Visit note: vintage-style skateboards

The customer runs a chain of seaside shops. Their buyers are adults who rode in the early seventies and want that kind of board again: a short, flat plank on two narrow steering trucks, with no kicked-up tail and no brake. They ride it on promenades and pavements, steering by leaning. They expect 20,000 a year.

What they need:
- It goes into their existing carton, 700 x 160 x 100 mm inside, fully assembled.
- It weighs no more than 2.2 kg, because people carry it as much as they ride it.
- It carries a 100 kg rider, who may stand in the middle or with all his weight over one truck.
- At 10 degrees of lean it turns on a radius of 2 m or less, so it can go round on a promenade path. It comes back to straight when the rider stands upright.
- The wheels never touch the plank, however far the rider leans.
- Riders differ in weight and taste, so the owner must be able to set how stiffly it steers, with ordinary spanners.
- These buyers like to take things apart. The wheels must come off for cleaning and oiling, and slack in their running must be adjustable with hand tools.
- No hard part of the trucks may stand out past the sides of the wheels, where it would catch ankles.

It lives outdoors in dry weather, with dust, sand and grit on the ground. It is stored in sheds and car boots.

The maker is a general metal and moulded goods works with a joinery. Two limits to keep in mind: it cannot heat-treat light-metal castings, and its benches have only standard spanners, no thin ones.

---

## What the rider does to the board

A 100 kg rider is 1000 N. At mid-span he bends the plank. Over one truck he puts all 1000 N on one axle, 500 N a wheel. The carton limits the height to 100 mm, and plank, axle height and wheel radius share it. The turning radius ties wheelbase to steering.

## Four choices that fix the layout

| Question | Taken | Alternative | Why it loses |
|---|---|---|---|
| Plank | maple, 17 mm | polypropylene, 17 mm | at about 1.5 GPa it sags some 30 mm under the rider; maple at 12 GPa sags about 4 |
| Steering axis | 52 degrees to the deck | 40 degrees | turns on 1.7 m by geometry, but about 2.3 m if the rubber's give takes a quarter of the steer |
| Wheel | 51 mm | 65 mm | the axle must rise 7 mm to keep its clearance, so the board is 101.5 mm high |
| Bearing | loose balls between cup and cones | two sealed ball bearings | simpler and cleaner in grit, but they aren't made to be opened for cleaning, and the clearance inside them is fixed |

The deck is 610 x 140 mm with a wheelbase of 497 mm. The axles lie 45 mm from its underside, so the height is 17 + 45 + 25.5 = 87.5 mm.

## A plank that also holds screws

At mid-span the moment is 1000 x 497 / 4 = 124 Nm. Over a section of 140 x 17 mm that gives 18 MPa, which is low for maple with its grain lengthwise: it breaks at about 100 MPa. The thickness also serves the screws: 19 mm long through a 5 mm plate, they go 14 mm into the wood and leave 3 mm over their tips. The sides curve in toward both ends, which gives the leaning wheels more room.

## Turning lean into steer

Each hanger is held at two places: a pivot pin in a plastic-lined socket, and a ring between two rubber cushions on the kingpin. The line through both is the steering axis. The trucks face each other, so the axles turn opposite ways.

At 10 degrees of lean, tan(steer) = sin 10 x tan 52 = 0.222, or 12.5 degrees. The radius is 248.5 / 0.222 = 1.12 m. With the rider's weight bedding the hanger into its rubber, the steer may fall to about 9.4 degrees and the radius grow to 1.5 m. That is an estimate still to be tested.

After 20.5 degrees of hanger swing, about 13 of lean, the ring meets the steel cushion cups and stops. The wheel is then about 6.6 mm from the deck.

## The pivot pin carries the rider

The axle lies 24.9 mm along the deck from the ring's centre, and the middle of the socket lies 33.25 mm from it along the steering axis. The force across the pin is 1000 x 24.9 / 33.25 = 750 N. At the root, 7.75 mm away, a 12 mm pin has 750 x 7.75 / 170 = 34 MPa in bending. A 9 mm pin would have 81 MPa, too near the yield of cast A356, which is about 100 MPa without heat treatment.

The baseplate puts its socket and kingpin tower in one casting. The axle stands over the plate's footprint, so the rider's weight presses the plate against the wood.

## Room for an ordinary spanner

The kingpin is a 3/8-24 bolt. It engages 14.45 mm of aluminium, 1.5 diameters, and is locked by a jam nut against the tower. The cushions are 10 mm high and squeezed by 0.8 mm; the owner can take this to 1.5.

The nut is only 5.6 mm high, with a cushion cup directly over it, while standard 9/16 inch jaws are up to 6.9 mm thick. The tower's top 2 mm therefore taper from 14.2 to 13.4 mm, and jaws that open 14.4 mm pass over them. That makes a lane of 7.6 mm.

## Wheels that open

Both ball rows run in one steel cup, so their thrust stays in steel and not in the soft wheel. The outer row lies under the middle of the tread, 20 mm from the hanger's end. The axle there has 500 x 20 / 49 = 204 MPa, easy for hardened 42CrMo4, which yields at about 900 MPa.

The outer cone screws along the axle to set 0.1 mm of end play. A washer keyed to a flat on the axle keeps the nut from dragging the cone round as it locks.

## Who makes what

| Piece | Material | Process and what it asks |
|---|---|---|
| Deck | maple | routed in two set-ups, painted; broken edges |
| Baseplate | aluminium A380 | die cast, then drilled in a jig and tapped; draft, heavy places cored from below |
| Pivot cup | TPU | injection moulded |
| Hanger | aluminium A356 | gravity die cast round the axle; pin and arm are 12 to 16 mm thick, where pressure casting would trap gas |
| Axle | steel 42CrMo4 | cut from wire, threads rolled, flats milled, quenched and tempered |
| Cushion | natural rubber | pressed in a heated mould; rounded edges |
| Cushion cup, keyed washer | steel DC01 | pressed from strip, zinc plated |
| Wheel | polyurethane rubber, 85 Shore A | poured and cured round the bearing cup; lips that lock it in |
| Bearing cup | steel 100Cr6 | turned from tube, hardened through, tracks ground |
| Cones | steel 16MnCr5 | turned, case hardened, ground |

Bought for each board: 8 pan-head screws 4.2 x 19, 80 balls of 4.76 mm, 2 kingpins, 2 lock nuts and 4 axle nuts.

## Putting it together without losing balls

1. Screw the baseplates to the painted deck, towers inward. Push in the pivot cups and grease them.
2. Seat the hanger's pin. Slide the inner cushion, its cup and the lock nut in under the ring.
3. Add the outer cushion and cup, screw in the kingpin, set the squeeze and jam the nut.
4. Stick the inner row of balls in the wheel with grease and lay the inner cone on it. Push the wheel up onto an axle that points down.
5. Hold the wheel and turn the board over. Drop in the oiled outer row, then fit outer cone, keyed washer and nut.

## Verdict on each target

| Target | Verdict |
|---|---|
| Carton 700 x 160 x 100 | met: 610 x 140 x 87.5 |
| 2.2 kg | met: 1.85 kg |
| 100 kg rider | plank, pin and axle hold by the sums above; the other pieces in the load path, such as the hanger's arm and housing, the baseplate and the ball tracks, are to be tested |
| 2 m radius at 10 degrees | 1.12 m by geometry; to be tested with a rider |
| Return to straight | to be tested |
| Wheels clear of the plank | 6.6 mm at the stop by geometry; to be tested under load |
| Stiffness set with ordinary spanners | met: 7.6 mm lane for 6.9 mm jaws |
| Wheels open and adjustable | met, with a 15 mm socket on the cone |
| Nothing past the wheels' sides | met: axle ends 7.5 mm inside |
| Dust, sand and grit | open: the bearings have no seals |
| 20,000 a year | not shown: mould counts and cycle times for 80,000 wheels and 40,000 of each casting are to be worked out |

Weak spots I accept or pass on:
- The brief names no jumps, but riders will drop off kerbs. At 3 kN on one truck the pin reaches about 100 MPa, the yield of the metal as cast, and the hanger may stay bent. It needs a T6 treatment bought outside, which isn't in the specified material yet and must be settled before release. Such a blow may also mark the cones.
- The bearings have no seals. Grit shortens their life, and the balls spill when the outer cone comes off. Either a shield over each ball row has to be drawn, or the buyer must be asked how often riders will clean them.
- A worn wheel is replaced together with its cup.
- Drilling the pivot socket may open pores in the casting. The pivot cup lines that face.

design.py (build123d, millimetres) builds the pieces and their assembly, and ends with product, the parts list, where each made piece names the folder of its shop programs. Its other words: bodies: what moves as one, the first standing still; joins: how the copies of a body hold; joints: a tree, each at 0 in the pose drawn; stops: copies that meet at the end of a range; order: each copy with the way it comes from, and how far; show: about six seconds of the product at work; carries: the load of its use; yearly: how many are made in a year; spec: the ratings, loads, sizes and flows of such a product.

FILE: design.py
"""Flat wooden skateboard on two narrow trucks with loose-ball wheels, lying wheels up."""
from math import cos, radians, sin, tan

from build123d import *


# Deck: the nose points to -x, the standing face lies on the floor
DECK_L, DECK_W, DECK_T = 610, 140, 17
NOSE_FROM, TAIL_FROM = -40, 130  # the sides are parallel between these
NOSE_CAP, NOSE_W = 22, 64  # length and width of the round tip
TAIL_W, TAIL_CLIP = 74, 3
TOP_EDGE_R, UNDER_EDGE_R = 3, 1
FRONT_AXLE, REAR_AXLE = -240, 257
PILOT_D, PILOT_DEPTH = 3, 14.5
RIDER = 1000  # newtons

# Mounting screws: pan head, cross recess
SCREW_D, SCREW_L, SCREW_HEAD_D, SCREW_HEAD_H = 4.2, 19, 8, 3.5

# Baseplate: origin on the deck under the axle, +x toward the board's end
PLATE_T, PLATE_EDGE_R, DRAFT, BLEND_R, FOOT_R = 5, 1, 3, 1.5, 1
HOLE_D, HOLE_IN, HOLE_OUT, HOLE_Y = 4.6, -40.5, 10, 20
EAR_R, WAIST_R = 6.5, 8
FLANK_IN, FLANK_OUT, BAY_ANGLE = 20, 65, 32  # slopes at which the edges leave the ears
TOWER_X, TOWER_H = -28, 19
TOWER_FOOT = ((0, 21.5), (3.5, 18.5), (7.5, 16.8))  # height over the plate, and diameter
TOWER_TIP_D, TOWER_TIP_H, TOWER_TIP_DRAFT = 14.2, 2, 1.5  # the jaws of the lock nut's 9/16 inch spanner pass over it
SPINE_FOOT_W, SPINE_TOP_W, SPINE_HIGH, SPINE_LOW = 19, 7, 13, 6.5
RIB_W, RIB_H, RIB_L, RIB_TOP_L, ROOT_Z = 5, 9.5, 16, 5.2, 4.5
PIP_D, PIP_H, PIP_X, PIP_Y, PIP_DRAFT = 4, 1, -30, 14.5, 15
SOCKET_D, SOCKET_DEPTH, DRILL_POINT = 15, 8.5, 118
POCKETS = ((-17, 0, 10, 14, 6), (6, 0, 8, 13, 5),  # x, y, length, width and depth, cored from below
           *[(-4.5, side * 8.5, 9, 6.5, 2.5) for side in (1, -1)])
POCKET_DRAFT, POCKET_R, POCKET_FLOOR_R = 12, 3, 0.6
BOSS_D, BOSS_FOOT_X, BOSS_FOOT_L, BOSS_FOOT_W = 20, -3, 30, 22.5
KINGPIN_TILT, PIVOT_ANGLE = 10, 52  # from upright, and from the deck

# Kingpin: 3/8-24 UNF x 1 3/4 hexagon bolt, locked by a jam nut of 7/32 inch
UNF_PITCH = 25.4 / 24
KINGPIN_AF, KINGPIN_HEAD_H, LOCK_NUT_H = 14.3, 6, 5.6
KINGPIN_D, KINGPIN_L, KINGPIN_THREAD_L = 9.525, 44.45, 25.4

# Cushions, 90 Shore A, and their cups
CUSHION_D, CUSHION_BORE, CUSHION_H, CUSHION_R = 22.5, 9.6, 10, 1.5
SQUEEZE = 0.8  # preload, which the kingpin sets up to 1.5
CAP_T, CAP_BORE, CAP_DEPTH, CAP_R = 1.5, 22.8, 3.5, 1.5
CAP_HOLE = 10.5  # clears the fillet under the kingpin's head

# Hanger: origin in the middle of its ring, z along the kingpin
RING_D, RING_H, RING_WEB, RING_HOLE, SEAT_D = 29.5, 7.5, 3, 15, 22.8
AXLE_Z = 45  # above the deck
HOUSING_L, CROWN_D, CROWN_R = 56, 19, 8
HOUSING = ((0, CROWN_D), (11.5, 18), (16.5, 15.5), (HOUSING_L / 2, 14.5))  # y and diameter
ARM = ((22.5, 13, 0, 14, 29), (21.5, 3, 5, 14.5, 26), (21, -4, 15, 14.5, 22),  # x, z, tilt, thickness and width of its sections
       (20, -10.5, 30, 14, 18), (19, -17, 44, 16, 16.5))
NECK = ((0, 0, 6, 28), (11, 2, 14, 28.5), (22, 5, 18, 24))  # x, z, height and width of its sections
ARM_BLEND_R, NECK_BLEND_R, RING_EDGE_R = 2.5, 1.5, 1.5
RELIEF, RELIEF_H, RELIEF_DRAFT, SEAT_DRAFT = (27, 31), 30, 2, 6  # room for the cushion cups, and for a socket on the kingpin
MOUTH = 28.5  # from the ring to the socket, along the steering axis
PIN_D, PIN_L, PIN_R, PIN_ROOT_R, PIN_DEPTH = 12, 13.5, 4, 1.5, 9.5  # pivot pin, and how deep it stands in the socket
SWING = 20.5  # each way, until the ring meets the cushion cups

# Pivot cup, polyurethane of 95 Shore A, greased
LINER_LIP, LINER_LIP_D = 1.2, 17
LINER_GRIP, PIN_PLAY = 0.1, 0.3  # over the socket and over the pin: 0.2 of play is left when it is pushed in

# Axle: 5/16-24 UNF ends
AXLE_D, AXLE_L, THREAD_L, AXLE_CHAMFER = 7.94, 125, 19, 0.6
FLAT_L, FLAT_DEPTH, KNURL_L = 9, 1.2, 30  # the flat lies below the thread's root

# Wheel: origin on its inner face
WHEEL_D, WHEEL_W, WHEEL_EDGE_R, WHEEL_Y = 51, 44, 1, 26
RECESS_D, RECESS_DEPTH, OPENING_D = 27.5, 14, 22
COLLAR_D, COLLAR_H = 26, 0.5  # low ring round the inner opening
WRENCH_D = 22.5  # room for a 15 mm socket on the outer cone

# Loose-ball bearing: two rows a wheel, in the two ends of one cup
BALL_D, BALLS, TRACK_R = 4.76, 10, 2.5  # 3/16 inch balls
ROW_IN, ROW_OUT = 8, 22  # from the wheel's inner face
CONTACT_ANGLE, END_PLAY = 45, 0.1
CUP_D, CUP_BORE, CUP_RIM = 25, 21, 2.5  # the rims stand so far past the balls' centres
CUP_HOLE = 13  # leaves a flat floor inside each track, which carries the loose balls until their cone is in
WAIST_CUT_R, WAIST_DEPTH = 8, 1  # groove that keys the cup in the wheel
CONE_D, CONE_BORE, CONE_NOSE = 14.6, 8, 1
CONE_AF, CONE_HEX_H, OUTER_CONE_L = 15, 4, 7
WASHER_D, WASHER_T, WASHER_PLAY = 14, 1.5, 0.1  # the cone's socket passes over it
AXLE_NUT_AF, AXLE_NUT_H = 12.7, 4.8  # 5/16-24 UNF jam nut

# Places that follow from the sizes
FITTED = CUSHION_H - SQUEEZE
CAP_Z = RING_WEB / 2 + FITTED  # from the ring to a cushion cup's floor
STACK = CAP_Z + CAP_T
TOWER = Pos(TOWER_X, 0, TOWER_H) * Rot(0, KINGPIN_TILT, 0)
RING = TOWER * Pos(0, 0, LOCK_NUT_H + STACK)
PIVOT = Rot(0, PIVOT_ANGLE - 90 - KINGPIN_TILT, 0)  # in the hanger: z up the steering axis
SOCKET = RING * PIVOT * Pos(0, 0, -MOUTH)
AXLE = Pos((RING.inverse() * Pos(0, 0, AXLE_Z)).position) * Rot(-90, 0, 0)  # in the hanger
TRACK_SHIFT = (TRACK_R - BALL_D / 2) * cos(radians(CONTACT_ANGLE))  # from a ball's centre to a track's, radially
TRACK_DEPTH = TRACK_R - (TRACK_R - BALL_D / 2) * sin(radians(CONTACT_ANGLE)) + END_PLAY / 4  # from a ball's centre to the floor of its cup or cone
BALL_CIRCLE_R = CUP_BORE / 2 - TRACK_R + TRACK_SHIFT
NOSE_R = BALL_CIRCLE_R + TRACK_SHIFT - TRACK_R
CUP_L, CUP_DEPTH = ROW_OUT - ROW_IN + 2 * CUP_RIM, CUP_RIM + TRACK_DEPTH
CUP = Pos(0, 0, (ROW_IN + ROW_OUT) / 2)  # in the wheel
INNER_CONE_L = WHEEL_Y + ROW_IN - HOUSING_L / 2
TRUCKS = [Pos(FRONT_AXLE, 0, DECK_T) * Rot(0, 0, 180), Pos(REAR_AXLE, 0, DECK_T)]
HOLES = [(x, side * HOLE_Y) for x in (HOLE_IN, HOLE_OUT) for side in (1, -1)]
UP = (Align.CENTER, Align.CENTER, Align.MIN)
DOWN = (Align.CENTER, Align.CENTER, Align.MAX)


def deck_outline():
    with BuildSketch() as outline:
        with BuildLine():
            side = Line((NOSE_FROM, DECK_W / 2), (TAIL_FROM, DECK_W / 2))
            TangentArc(side @ 1, (DECK_L / 2, TAIL_W / 2), tangent=(1, 0))
            bow = TangentArc(side @ 0, (NOSE_CAP - DECK_L / 2, NOSE_W / 2), tangent=(-1, 0))
            mirror(about=Plane.XZ)
            ThreePointArc(bow @ 1, (-DECK_L / 2, 0), (NOSE_CAP - DECK_L / 2, -NOSE_W / 2))
            Line((DECK_L / 2, -TAIL_W / 2), (DECK_L / 2, TAIL_W / 2))
        make_face()
        fillet(outline.vertices().group_by(Axis.X)[0], NOSE_W / 2)
        chamfer(outline.vertices().group_by(Axis.X)[-1], TAIL_CLIP)
    return outline.sketch


def deck_holes():
    return [(truck * Pos(x, y)).position for truck in TRUCKS for x, y in HOLES]


def make_deck():
    with BuildPart() as deck:
        extrude(deck_outline(), DECK_T, dir=(0, 0, 1))
        fillet(deck.edges().group_by(Axis.Z)[0], TOP_EDGE_R)
        fillet(deck.edges().group_by(Axis.Z)[-1], UNDER_EDGE_R)
        with Locations(*deck_holes()):
            Hole(PILOT_D / 2, PILOT_DEPTH)
    return deck.part


def plate_outline():
    with BuildSketch() as outline:
        with BuildLine():
            inner = CenterArc((HOLE_IN, HOLE_Y), EAR_R, 90 - FLANK_IN, 90 + FLANK_IN + BAY_ANGLE)
            outer = CenterArc((HOLE_OUT, HOLE_Y), EAR_R, 0, 90 + FLANK_OUT)
            waist = Axis(inner @ 0, inner % 0).intersect(Axis(outer @ 1, outer % 1))
            FilletPolyline(inner @ 0, waist, outer @ 1, radius=WAIST_R)
            mirror(about=Plane.XZ)
            TangentArc(inner @ 1, ((inner @ 1).X, -(inner @ 1).Y), tangent=inner % 1)
            Line(outer @ 0, (HOLE_OUT + EAR_R, -HOLE_Y))
        make_face()
    return outline.sketch


def taper(d, depth, draft):
    """Bottom radius, top radius and height of a cone that narrows from d by the draft angle."""
    return d / 2, d / 2 - depth * tan(radians(draft)), depth


def plate_pockets():
    pockets = []
    for x, y, length, width, depth in POCKETS:
        with BuildPart() as pocket:
            for z in (0, depth):
                inset = z * tan(radians(POCKET_DRAFT))
                with BuildSketch(Plane.XY.offset(z)), Locations((x, y)):
                    RectangleRounded(length - 2 * inset, width - 2 * inset, POCKET_R - inset)
            loft()
            fillet(pocket.edges().group_by(Axis.Z)[-1], POCKET_FLOOR_R)
        pockets.append(pocket.part)
    return pockets


def baseplate_casting():
    """The baseplate before its socket and kingpin hole are drilled."""
    with BuildPart() as plate:
        extrude(plate_outline(), PLATE_T, dir=(0, 0, 1))
        draft(plate.faces().filter_by(Axis.Z, reverse=True), Plane.XY, DRAFT)
        fillet(plate.edges().group_by(Axis.Z)[-1], PLATE_EDGE_R)
        top = Plane.XY.offset(PLATE_T)
        # kingpin tower
        for z, d in TOWER_FOOT:
            with BuildSketch(top.offset(z)), Locations((TOWER_X, 0)):
                Circle(d / 2)
        tip = Plane(TOWER).offset(-TOWER_TIP_H)
        with BuildSketch(tip):
            Circle(TOWER_TIP_D / 2)
        loft()
        with Locations(tip):
            Cone(*taper(TOWER_TIP_D, TOWER_TIP_H, KINGPIN_TILT + TOWER_TIP_DRAFT), align=UP)
        # pivot boss
        with BuildSketch(top), Locations((BOSS_FOOT_X, 0)):
            Ellipse(BOSS_FOOT_L / 2, BOSS_FOOT_W / 2)
        with BuildSketch(Plane(SOCKET)):
            Circle(BOSS_D / 2)
        loft()
        # spine between them
        for x, height in ((TOWER_X, SPINE_HIGH), (SOCKET.position.X, SPINE_LOW)):
            with BuildSketch(Plane.YZ.offset(x)) as section:
                Polygon((-SPINE_FOOT_W / 2, ROOT_Z), (SPINE_FOOT_W / 2, ROOT_Z), (SPINE_TOP_W / 2, height), (-SPINE_TOP_W / 2, height), align=None)
                fillet(section.vertices().group_by(Axis.Y)[-1], BLEND_R)
        loft()
        fillet([edge for foot in plate.faces().filter_by(top).sort_by(Axis.Z)[-1].inner_wires() for edge in foot.edges()], FOOT_R)
        # a rib toward each inner ear, and a pip beside it
        for side in (1, -1):
            toward_ear = Plane((TOWER_X, 0, ROOT_Z), x_dir=(HOLE_IN - TOWER_X, side * HOLE_Y, 0), z_dir=(0, 0, 1))
            for z, reach, width in ((0, RIB_L, RIB_W), (RIB_H, RIB_TOP_L, RIB_W / 2)):
                with BuildSketch(toward_ear.offset(z)):
                    SlotCenterPoint((reach / 2, 0), (reach, 0), width)
            loft()
            fillet(plate.edges(Select.NEW), FOOT_R)
            with Locations((PIP_X, side * PIP_Y, PLATE_T)):
                Cone(*taper(PIP_D, PIP_H, PIP_DRAFT), align=UP)
        with Locations(*HOLES):
            Cone(*taper(HOLE_D, PLATE_T, -DRAFT), align=UP, mode=Mode.SUBTRACT)
        add(plate_pockets(), mode=Mode.SUBTRACT)
    return plate.part


def socket(d):
    """The shape of the drilled pivot socket, below its mouth."""
    with BuildPart() as hole:
        Cylinder(d / 2, SOCKET_DEPTH, align=DOWN)
        with Locations((0, 0, -SOCKET_DEPTH)):
            Cone(0, d / 2, SOCKET_D / 2 / tan(radians(DRILL_POINT / 2)), align=DOWN)
    return hole.part


def make_baseplate():
    with BuildPart() as plate:
        add(baseplate_casting())
        with Locations(SOCKET):
            add(socket(SOCKET_D), mode=Mode.SUBTRACT)
        with Locations(TOWER):
            Hole(KINGPIN_D / 2)  # tapped 3/8-24 UNF
    return plate.part


def cushion_seat():
    """The seat in one side of the ring, and above it the room in which the cushion cup rocks."""
    with BuildPart() as seat:
        for d, start, end in ((RING_HOLE, 0, RING_WEB / 2), (SEAT_D, RING_WEB / 2, RING_H / 2)):
            with Locations((0, 0, start)):
                Cone(*taper(d, end - start, -SEAT_DRAFT), align=UP)
        fillet(seat.edges().filter_by(GeomType.CIRCLE).sort_by(SortBy.RADIUS)[-2], FOOT_R)
        for z in (0, RELIEF_H):
            with BuildSketch(Plane.XY.offset(RING_H / 2 + z)):
                Ellipse(*(size / 2 + z * tan(radians(RELIEF_DRAFT)) for size in RELIEF))
        loft()
    return seat.part


def hanger_body():
    """The hanger's outer shape, without seats and axle."""
    axle = AXLE.position
    with BuildPart() as hanger:
        # arm, from the housing down to the pivot pin
        for x, z, tilt, thick, wide in ARM:
            with BuildSketch(Plane(Pos(x, 0, z) * Rot(0, -tilt, 0))):
                Ellipse(thick / 2, wide / 2)
        loft()
        with Locations(PIVOT * Pos(0, 0, -MOUTH - PIN_DEPTH)):
            add(cup_form(PIN_D, PIN_L, PIN_R))
        fillet(hanger.edges(Select.NEW), PIN_ROOT_R)
        # axle housing, crowned in the middle
        with BuildSketch(Plane.YZ.offset(axle.X).shift_origin(axle)):
            with BuildLine():
                crown = FilletPolyline(*[(-y, d / 2) for y, d in HOUSING[:0:-1]], *[(y, d / 2) for y, d in HOUSING], radius=CROWN_R)
                Polyline(crown @ 1, (HOUSING_L / 2, 0), (-HOUSING_L / 2, 0), crown @ 0)
            make_face()
        revolve(axis=Axis(axle, (0, 1, 0)))
        fillet(hanger.edges(Select.NEW), ARM_BLEND_R)
        # neck and ring
        for x, z, high, wide in NECK:
            with BuildSketch(Plane.YZ.offset(x)), Locations((0, z)):
                Ellipse(wide / 2, high / 2)
        loft()
        fillet(hanger.edges(Select.NEW), NECK_BLEND_R)
        with BuildSketch(Plane.XZ) as section:
            Rectangle(RING_D / 2, RING_H, align=(Align.MIN, Align.CENTER))
            fillet(section.vertices().group_by(Axis.X)[-1], RING_EDGE_R)
        revolve(axis=Axis.Z)
    return hanger.part


def make_hanger():
    with BuildPart() as hanger:
        add(hanger_body())
        with Locations(Rot(0, 0, 0), Rot(180, 0, 0)):
            add(cushion_seat(), mode=Mode.SUBTRACT)
        with Locations(AXLE):
            Hole(AXLE_D / 2)
    return hanger.part


def make_axle():
    with BuildPart() as axle:
        Cylinder(AXLE_D / 2, AXLE_L)
        chamfer(axle.edges().filter_by(GeomType.CIRCLE), AXLE_CHAMFER)
        with Locations(*[(AXLE_D - FLAT_DEPTH, 0, end * AXLE_L / 2) for end in (1, -1)]):
            Box(AXLE_D, AXLE_D, 2 * FLAT_L, mode=Mode.SUBTRACT)
    return axle.part


def make_pivot_cup():
    """Origin in the socket's mouth, closed end down."""
    with BuildPart() as liner:
        add(socket(SOCKET_D + LINER_GRIP))
        Cylinder(LINER_LIP_D / 2, LINER_LIP, align=UP)
        with Locations((0, 0, -PIN_DEPTH)):
            add(cup_form(PIN_D + PIN_PLAY, PIN_DEPTH + LINER_LIP, PIN_R), mode=Mode.SUBTRACT)
    return liner.part


def make_cushion():
    with BuildPart() as cushion:
        Cylinder(CUSHION_D / 2, CUSHION_H)
        fillet(cushion.edges().filter_by(GeomType.CIRCLE), CUSHION_R)
        Hole(CUSHION_BORE / 2)
    return cushion.part


def cup_form(bore, depth, radius, offset=0):
    """The room inside a cup whose floor is on z = 0, grown by the offset at its wall and floor."""
    with BuildPart() as form:
        with Locations((0, 0, -offset)):
            Cylinder(bore / 2 + offset, depth + offset, align=UP)
        fillet(form.edges().sort_by(Axis.Z)[0], radius + offset)
    return form.part


def make_cushion_cup():
    with BuildPart() as cup:
        add(cup_form(CAP_BORE, CAP_DEPTH, CAP_R, CAP_T))
        add(cup_form(CAP_BORE, CAP_DEPTH, CAP_R), mode=Mode.SUBTRACT)
        Hole(CAP_HOLE / 2)
    return cup.part


def cup_outside():
    """The bearing cup before it is bored, origin in its middle."""
    with BuildPart() as cup:
        Cylinder(CUP_D / 2, CUP_L)
        Torus(CUP_D / 2 - WAIST_DEPTH + WAIST_CUT_R, WAIST_CUT_R, mode=Mode.SUBTRACT)
    return cup.part


def make_bearing_cup():
    """Both outer races in one piece, so that the balls' thrust stays in the steel."""
    with BuildPart() as cup:
        add(cup_outside())
        with Locations(*[Rot(flip, 0, 0) * Pos(0, 0, CUP_L / 2 - CUP_DEPTH) for flip in (0, 180)]):
            add(cup_form(CUP_BORE, CUP_DEPTH, TRACK_R), mode=Mode.SUBTRACT)
        Hole(CUP_HOLE / 2)
    return cup.part


def wheel_mouths():
    """The inner and the outer opening, down to the cup's rims; the lips that they leave lock the cup in."""
    with BuildPart() as inner:
        with Locations((0, 0, ROW_IN - CUP_RIM)):
            Cylinder(OPENING_D / 2, ROW_IN, align=DOWN)
    with BuildPart() as outer:
        with Locations((0, 0, ROW_OUT + CUP_RIM)):
            Cone(*taper(WRENCH_D, WHEEL_W - ROW_OUT - CUP_RIM, -DRAFT), align=UP)
        with Locations(Pos(0, 0, WHEEL_W) * Rot(180, 0, 0)):
            Cone(*taper(RECESS_D, RECESS_DEPTH, DRAFT), align=UP)
    return [inner.part, outer.part]


def make_wheel():
    with BuildPart() as wheel:
        Cylinder(WHEEL_D / 2, WHEEL_W, align=UP)
        fillet(wheel.edges().filter_by(GeomType.CIRCLE), WHEEL_EDGE_R)
        Cylinder(COLLAR_D / 2, COLLAR_H, align=DOWN)
        add([*wheel_mouths(), CUP * cup_outside()], mode=Mode.SUBTRACT)
    return wheel.part


def cone(length, bore):
    """An inner race: its back on z = 0, the centres of its balls on z = length."""
    with BuildPart() as race:
        Cylinder(CONE_D / 2, length + CONE_NOSE, align=UP)
        with BuildSketch(Plane.XZ) as track:
            with Locations((NOSE_R, length - TRACK_DEPTH)):
                Rectangle(CONE_D, CONE_D, align=Align.MIN)
            fillet(track.vertices(), TRACK_R)
        revolve(axis=Axis.Z, mode=Mode.SUBTRACT)
        Hole(bore / 2)
    return race.part


def make_inner_cone():
    return cone(INNER_CONE_L, CONE_BORE)


def make_outer_cone():
    with BuildPart() as race:
        add(cone(OUTER_CONE_L, AXLE_D))  # tapped 5/16-24 UNF
        with BuildSketch():
            RegularPolygon(CONE_AF / 2, 6, major_radius=False)
            Circle(AXLE_D / 2, mode=Mode.SUBTRACT)
        extrude(amount=CONE_HEX_H)
    return race.part


def keyed_hole():
    with BuildSketch() as hole:
        Circle(AXLE_D / 2 + WASHER_PLAY)
        split(bisect_by=Plane.YZ.offset(AXLE_D / 2 - FLAT_DEPTH + WASHER_PLAY), keep=Keep.BOTTOM)
        fillet(hole.vertices().group_by(Axis.X)[-1], WASHER_T / 2)
    return hole.sketch


def make_keyed_washer():
    with BuildPart() as washer:
        with BuildSketch():
            Circle(WASHER_D / 2)
            add(keyed_hole(), mode=Mode.SUBTRACT)
        extrude(amount=WASHER_T)
    return washer.part


def hexagon(af, height, hole=0):
    """A bolt's head or a nut, chamfered at its corners."""
    with BuildPart() as nut:
        Cylinder(af * 0.6, height, align=UP)
        chamfer(nut.edges().filter_by(GeomType.CIRCLE), af * 0.11)
        with BuildSketch():
            RegularPolygon(af / 2, 6, major_radius=False)
        extrude(amount=height, mode=Mode.INTERSECT)
        if hole:
            Hole(hole / 2)
    return nut.part


def make_kingpin():
    with BuildPart() as bolt:
        add(hexagon(KINGPIN_AF, KINGPIN_HEAD_H))
        Cylinder(KINGPIN_D / 2, KINGPIN_L, align=DOWN)
        chamfer(bolt.edges().sort_by(Axis.Z)[0], UNF_PITCH / 2)
    return bolt.part


def make_screw():
    with BuildPart() as screw:
        Cylinder(SCREW_HEAD_D / 2, SCREW_HEAD_H, align=UP)
        fillet(screw.edges().sort_by(Axis.Z)[-1], SCREW_HEAD_H * 0.7)
        Cylinder(SCREW_D / 2, SCREW_L, align=DOWN)
        chamfer(screw.edges().sort_by(Axis.Z)[0], SCREW_D * 0.8, SCREW_D * 0.4, reference=screw.faces().filter_by(GeomType.CYLINDER).sort_by(Axis.Z)[0])
        with BuildSketch(Plane.XY.offset(SCREW_HEAD_H)):
            Rectangle(SCREW_D, 1)
            Rectangle(1, SCREW_D)
        extrude(amount=-SCREW_HEAD_H * 0.6, mode=Mode.SUBTRACT)
    return screw.part

if __name__ == "__main__":
    rings = [truck * RING for truck in TRUCKS]
    seats = [ring * Rot(flip, 0, 0) for ring in rings for flip in (0, 180)]
    hubs = [ring * AXLE * Rot(flip, 0, 0) * Pos(0, 0, WHEEL_Y) for ring in rings for flip in (0, 180)]
    balls = [place * Pos(0, 0, row) for row in (ROW_IN, ROW_OUT) for place in PolarLocations(BALL_CIRCLE_R, BALLS)]
    cone_back = ROW_OUT + OUTER_CONE_L
    deck, plate, screw, liner, hanger, axle = make_deck(), make_baseplate(), make_screw(), make_pivot_cup(), make_hanger(), make_axle()
    kingpin, lock_nut, cushion, cap = make_kingpin(), hexagon(KINGPIN_AF, LOCK_NUT_H, KINGPIN_D), make_cushion(), make_cushion_cup()
    wheel, cup, ball, inner, outer = make_wheel(), make_bearing_cup(), Sphere(BALL_D / 2), make_inner_cone(), make_outer_cone()
    washer, axle_nut = make_keyed_washer(), hexagon(AXLE_NUT_AF, AXLE_NUT_H, AXLE_D)
    assembly = Compound(children=[
        Location() * deck,  # Deck-1
        *[truck * plate for truck in TRUCKS],  # Baseplate
        *[truck * Pos(x, y, PLATE_T) * screw for truck in TRUCKS for x, y in HOLES],  # Mounting screw
        *[truck * SOCKET * liner for truck in TRUCKS],  # Pivot cup
        *[ring * hanger for ring in rings],  # Hanger
        *[ring * AXLE * axle for ring in rings],  # Axle
        *[truck * TOWER * lock_nut for truck in TRUCKS],  # Lock nut
        *[seat * Pos(0, 0, -CAP_Z) * cap for seat in seats],  # Cushion cup
        *[seat * Pos(0, 0, FITTED / 2 - CAP_Z) * cushion for seat in seats],  # Cushion
        *[ring * Pos(0, 0, STACK) * kingpin for ring in rings],  # Kingpin
        *[hub * Pos(0, 0, ROW_IN - INNER_CONE_L) * inner for hub in hubs],  # Inner cone
        *[hub * wheel for hub in hubs],  # Wheel
        *[hub * CUP * cup for hub in hubs],  # Bearing cup
        *[hub * place * ball for hub in hubs for place in balls],  # Ball
        *[hub * Pos(0, 0, cone_back) * Rot(180, 0, 0) * outer for hub in hubs],  # Outer cone
        *[hub * Pos(0, 0, cone_back) * washer for hub in hubs],  # Keyed washer
        *[hub * Pos(0, 0, cone_back + WASHER_T) * axle_nut for hub in hubs],  # Axle nut
    ])


def copies(piece, group, each=1):
    """The names of a piece's copies on one truck or wheel."""
    return [f"{piece}-{group * each + k + 1}" for k in range(each)]


def along(place, way=1):
    """A place's z axis, times the way."""
    return list(Plane(place).z_dir * way)


def thread(male, d, start, end):
    return {"male": male, "d": d, "pitch": UNF_PITCH, "from": [0, 0, start], "to": [0, 0, end]}


bodies, joins, joints, stops = {"deck": ["Deck-1"]}, [], [], []
order = [{"put": ["Deck-1"]}]
for t, (end, truck) in enumerate(zip(("front", "rear"), TRUCKS)):
    ring, n = truck * RING, t + 1
    up, pivot, inward = along(ring), along(ring * PIVOT), list(Plane(ring).x_dir * -40)
    caps, cushions = copies("Cushion cup", t, 2), copies("Cushion", t, 2)
    bodies[f"{end} hanger"] = [f"Hanger-{n}", f"Axle-{n}"] + [name for piece in ("Inner cone", "Outer cone", "Keyed washer", "Axle nut") for name in copies(piece, t, 2)]
    joins += [[f"Hanger-{n}", f"Axle-{n}", "overmould"], [f"Pivot cup-{n}", f"Baseplate-{n}", "press"]]
    # the pin in its cup and the ring between the cushions act as a hinge; the cushions, drawn at rest, are its return spring
    joints += [{"name": f"{end} steering", "type": "hinge", "on": "deck", "moves": f"{end} hanger", "at": list(ring.position), "axis": pivot,
                "range": [-SWING, SWING], "holds_by": [cushions[0], f"Hanger-{n}"]}]
    stops += [{"joint": f"{end} steering", "at": angle, "between": [f"Hanger-{n}", caps[0]]} for angle in (-SWING, SWING)]
    order += [
        {"put": [f"Baseplate-{n}"], "from": [0, 0, 1], "travel": 30},
        {"put": copies("Mounting screw", t, 4), "from": [0, 0, 1], "travel": 30},
        {"put": [f"Pivot cup-{n}"], "from": pivot, "travel": 12},
        # the hanger is cast round the knurled axle, not slid on
        {"group": f"{end} hanger", "steps": [{"put": [f"Axle-{n}"]}, {"put": [f"Hanger-{n}"], "from": [0, 1, 0], "travel": 95}]},
        {"put": [f"@{end} hanger"], "from": pivot, "travel": 40},
        *[{"put": [name], "path": [along(ring, -4), inward]} for name in (cushions[0], caps[0])],
        {"put": [f"Lock nut-{n}"], "path": [inward]},
        *[{"put": [name], "from": up, "travel": 50} for name in (cushions[1], caps[1], f"Kingpin-{n}")]]
    for w, flip in enumerate((0, 180), 2 * t):
        name, out = f"wheel {w + 1}", along(ring * AXLE * Rot(flip, 0, 0))
        cup, rows = f"Bearing cup-{w + 1}", [copies("Ball", 2 * w + k, BALLS) for k in (0, 1)]
        bodies[name] = [f"Wheel-{w + 1}", cup, *rows[0], *rows[1]]
        joins += [[f"Wheel-{w + 1}", cup, "overmould"]]
        joints += [{"name": name, "type": "hinge", "on": f"{end} hanger", "moves": name, "at": list((ring * AXLE).position), "axis": [0, 1, 0]}]
        order += [
            # the wheel is cured round its cup, not slid on
            {"group": name, "steps": [{"put": [cup]}, {"put": [f"Wheel-{w + 1}"], "from": out, "travel": 30},
                                      # inner face up, the inner row is stuck in the cup with grease and its cone lies on it
                                      *[{"put": items, "from": [-v for v in out], "travel": 30} for items in (rows[0][::2], rows[0][1::2], [f"Inner cone-{w + 1}"])]]},
            # the wheel goes up onto the axle; turned over, it takes the outer row, which the outer cone shuts in
            *[{"put": items, "from": out, "travel": 45} for items in
              ([f"@{name}"], rows[1][::2], rows[1][1::2], [f"Outer cone-{w + 1}"], [f"Keyed washer-{w + 1}"], [f"Axle nut-{w + 1}"])]]

product = {
    "name": "Wooden skateboard",
    "yearly": 20000,
    "pieces": {
        "Deck": {"folder": "deck", "material": "maple", "finish": "#d80f22 paint"},
        "Baseplate": {"folder": "baseplate", "material": "aluminium A380", "finish": "aluminium",
                      "threads": [{"male": False, "d": KINGPIN_D, "pitch": UNF_PITCH, "from": list(TOWER.position), "to": list((TOWER * Pos(0, 0, -TOWER_H)).position)}]},
        "Pivot cup": {"folder": "pivot_cup", "material": "TPU", "finish": "black rubber"},
        "Hanger": {"folder": "hanger", "material": "aluminium A356", "finish": "aluminium"},
        "Axle": {"folder": "axle", "material": "alloy steel 42CrMo4", "finish": "blackened steel",
                 "threads": [thread(True, AXLE_D, end * AXLE_L / 2, end * (AXLE_L / 2 - THREAD_L)) for end in (1, -1)]},
        "Cushion": {"folder": "cushion", "material": "rubber NR", "finish": "black rubber"},
        "Cushion cup": {"folder": "cushion_cup", "material": "steel DC01", "finish": "zinc steel"},
        # clear cast polyurethane, 85 Shore A, which is poured and then cures like a rubber
        "Wheel": {"folder": "wheel", "material": "rubber", "finish": "translucent #e8a000 plastic"},
        "Bearing cup": {"folder": "bearing_cup", "material": "bearing steel 100Cr6", "finish": "blackened steel"},
        "Inner cone": {"folder": "inner_cone", "material": "case-hardening steel 16MnCr5", "finish": "blackened steel"},
        "Outer cone": {"folder": "outer_cone", "material": "case-hardening steel 16MnCr5", "finish": "blackened steel",
                       "threads": [thread(False, AXLE_D, 0, OUTER_CONE_L + CONE_NOSE)]},
        "Keyed washer": {"folder": "keyed_washer", "material": "steel DC01", "finish": "zinc steel"},
        "Mounting screw": {"bought": f"TAPPING {SCREW_D}x{SCREW_L}"},
        "Ball": {"bought": f"BALL {BALL_D}"},
        "Kingpin": {"bought": "hexagon bolt 3/8-24 UNF x 1 3/4, grade 5", "material": "steel", "finish": "zinc steel", "grams": 30,
                    "threads": [thread(True, KINGPIN_D, -KINGPIN_L, KINGPIN_THREAD_L - KINGPIN_L)]},
        "Lock nut": {"bought": "hexagon jam nut 3/8-24 UNF", "material": "steel", "finish": "zinc steel", "grams": 5, "threads": [thread(False, KINGPIN_D, 0, LOCK_NUT_H)]},
        "Axle nut": {"bought": "hexagon jam nut 5/16-24 UNF", "material": "steel", "finish": "zinc steel", "grams": 3, "threads": [thread(False, AXLE_D, 0, AXLE_NUT_H)]},
    },
    "bodies": bodies, "joins": joins, "joints": joints, "stops": stops, "order": order,
    "show": [{"move": {"front steering": steer, "rear steering": -steer, **{f"wheel {w + 1}": turn for w in range(4)}}, "seconds": seconds, "steady": True}
             for steer, turn, seconds in ((14, 180, 1.5), (-14, 540, 3), (0, 720, 1.5))],
    "carries": [{"on": ["Axle-1", "Axle-2"], "newtons": RIDER}],
    # the rider may stand over one truck, and then each of its wheels takes half
    "spec": {"size": [DECK_L, DECK_W, None], "grams": 1850,
             "loads": [{"on": "Axle-1", "newtons": RIDER, "way": [0, 0, -1]}, {"on": "Wheel-4", "newtons": RIDER / 2, "way": [0, 0, -1]}]},
}
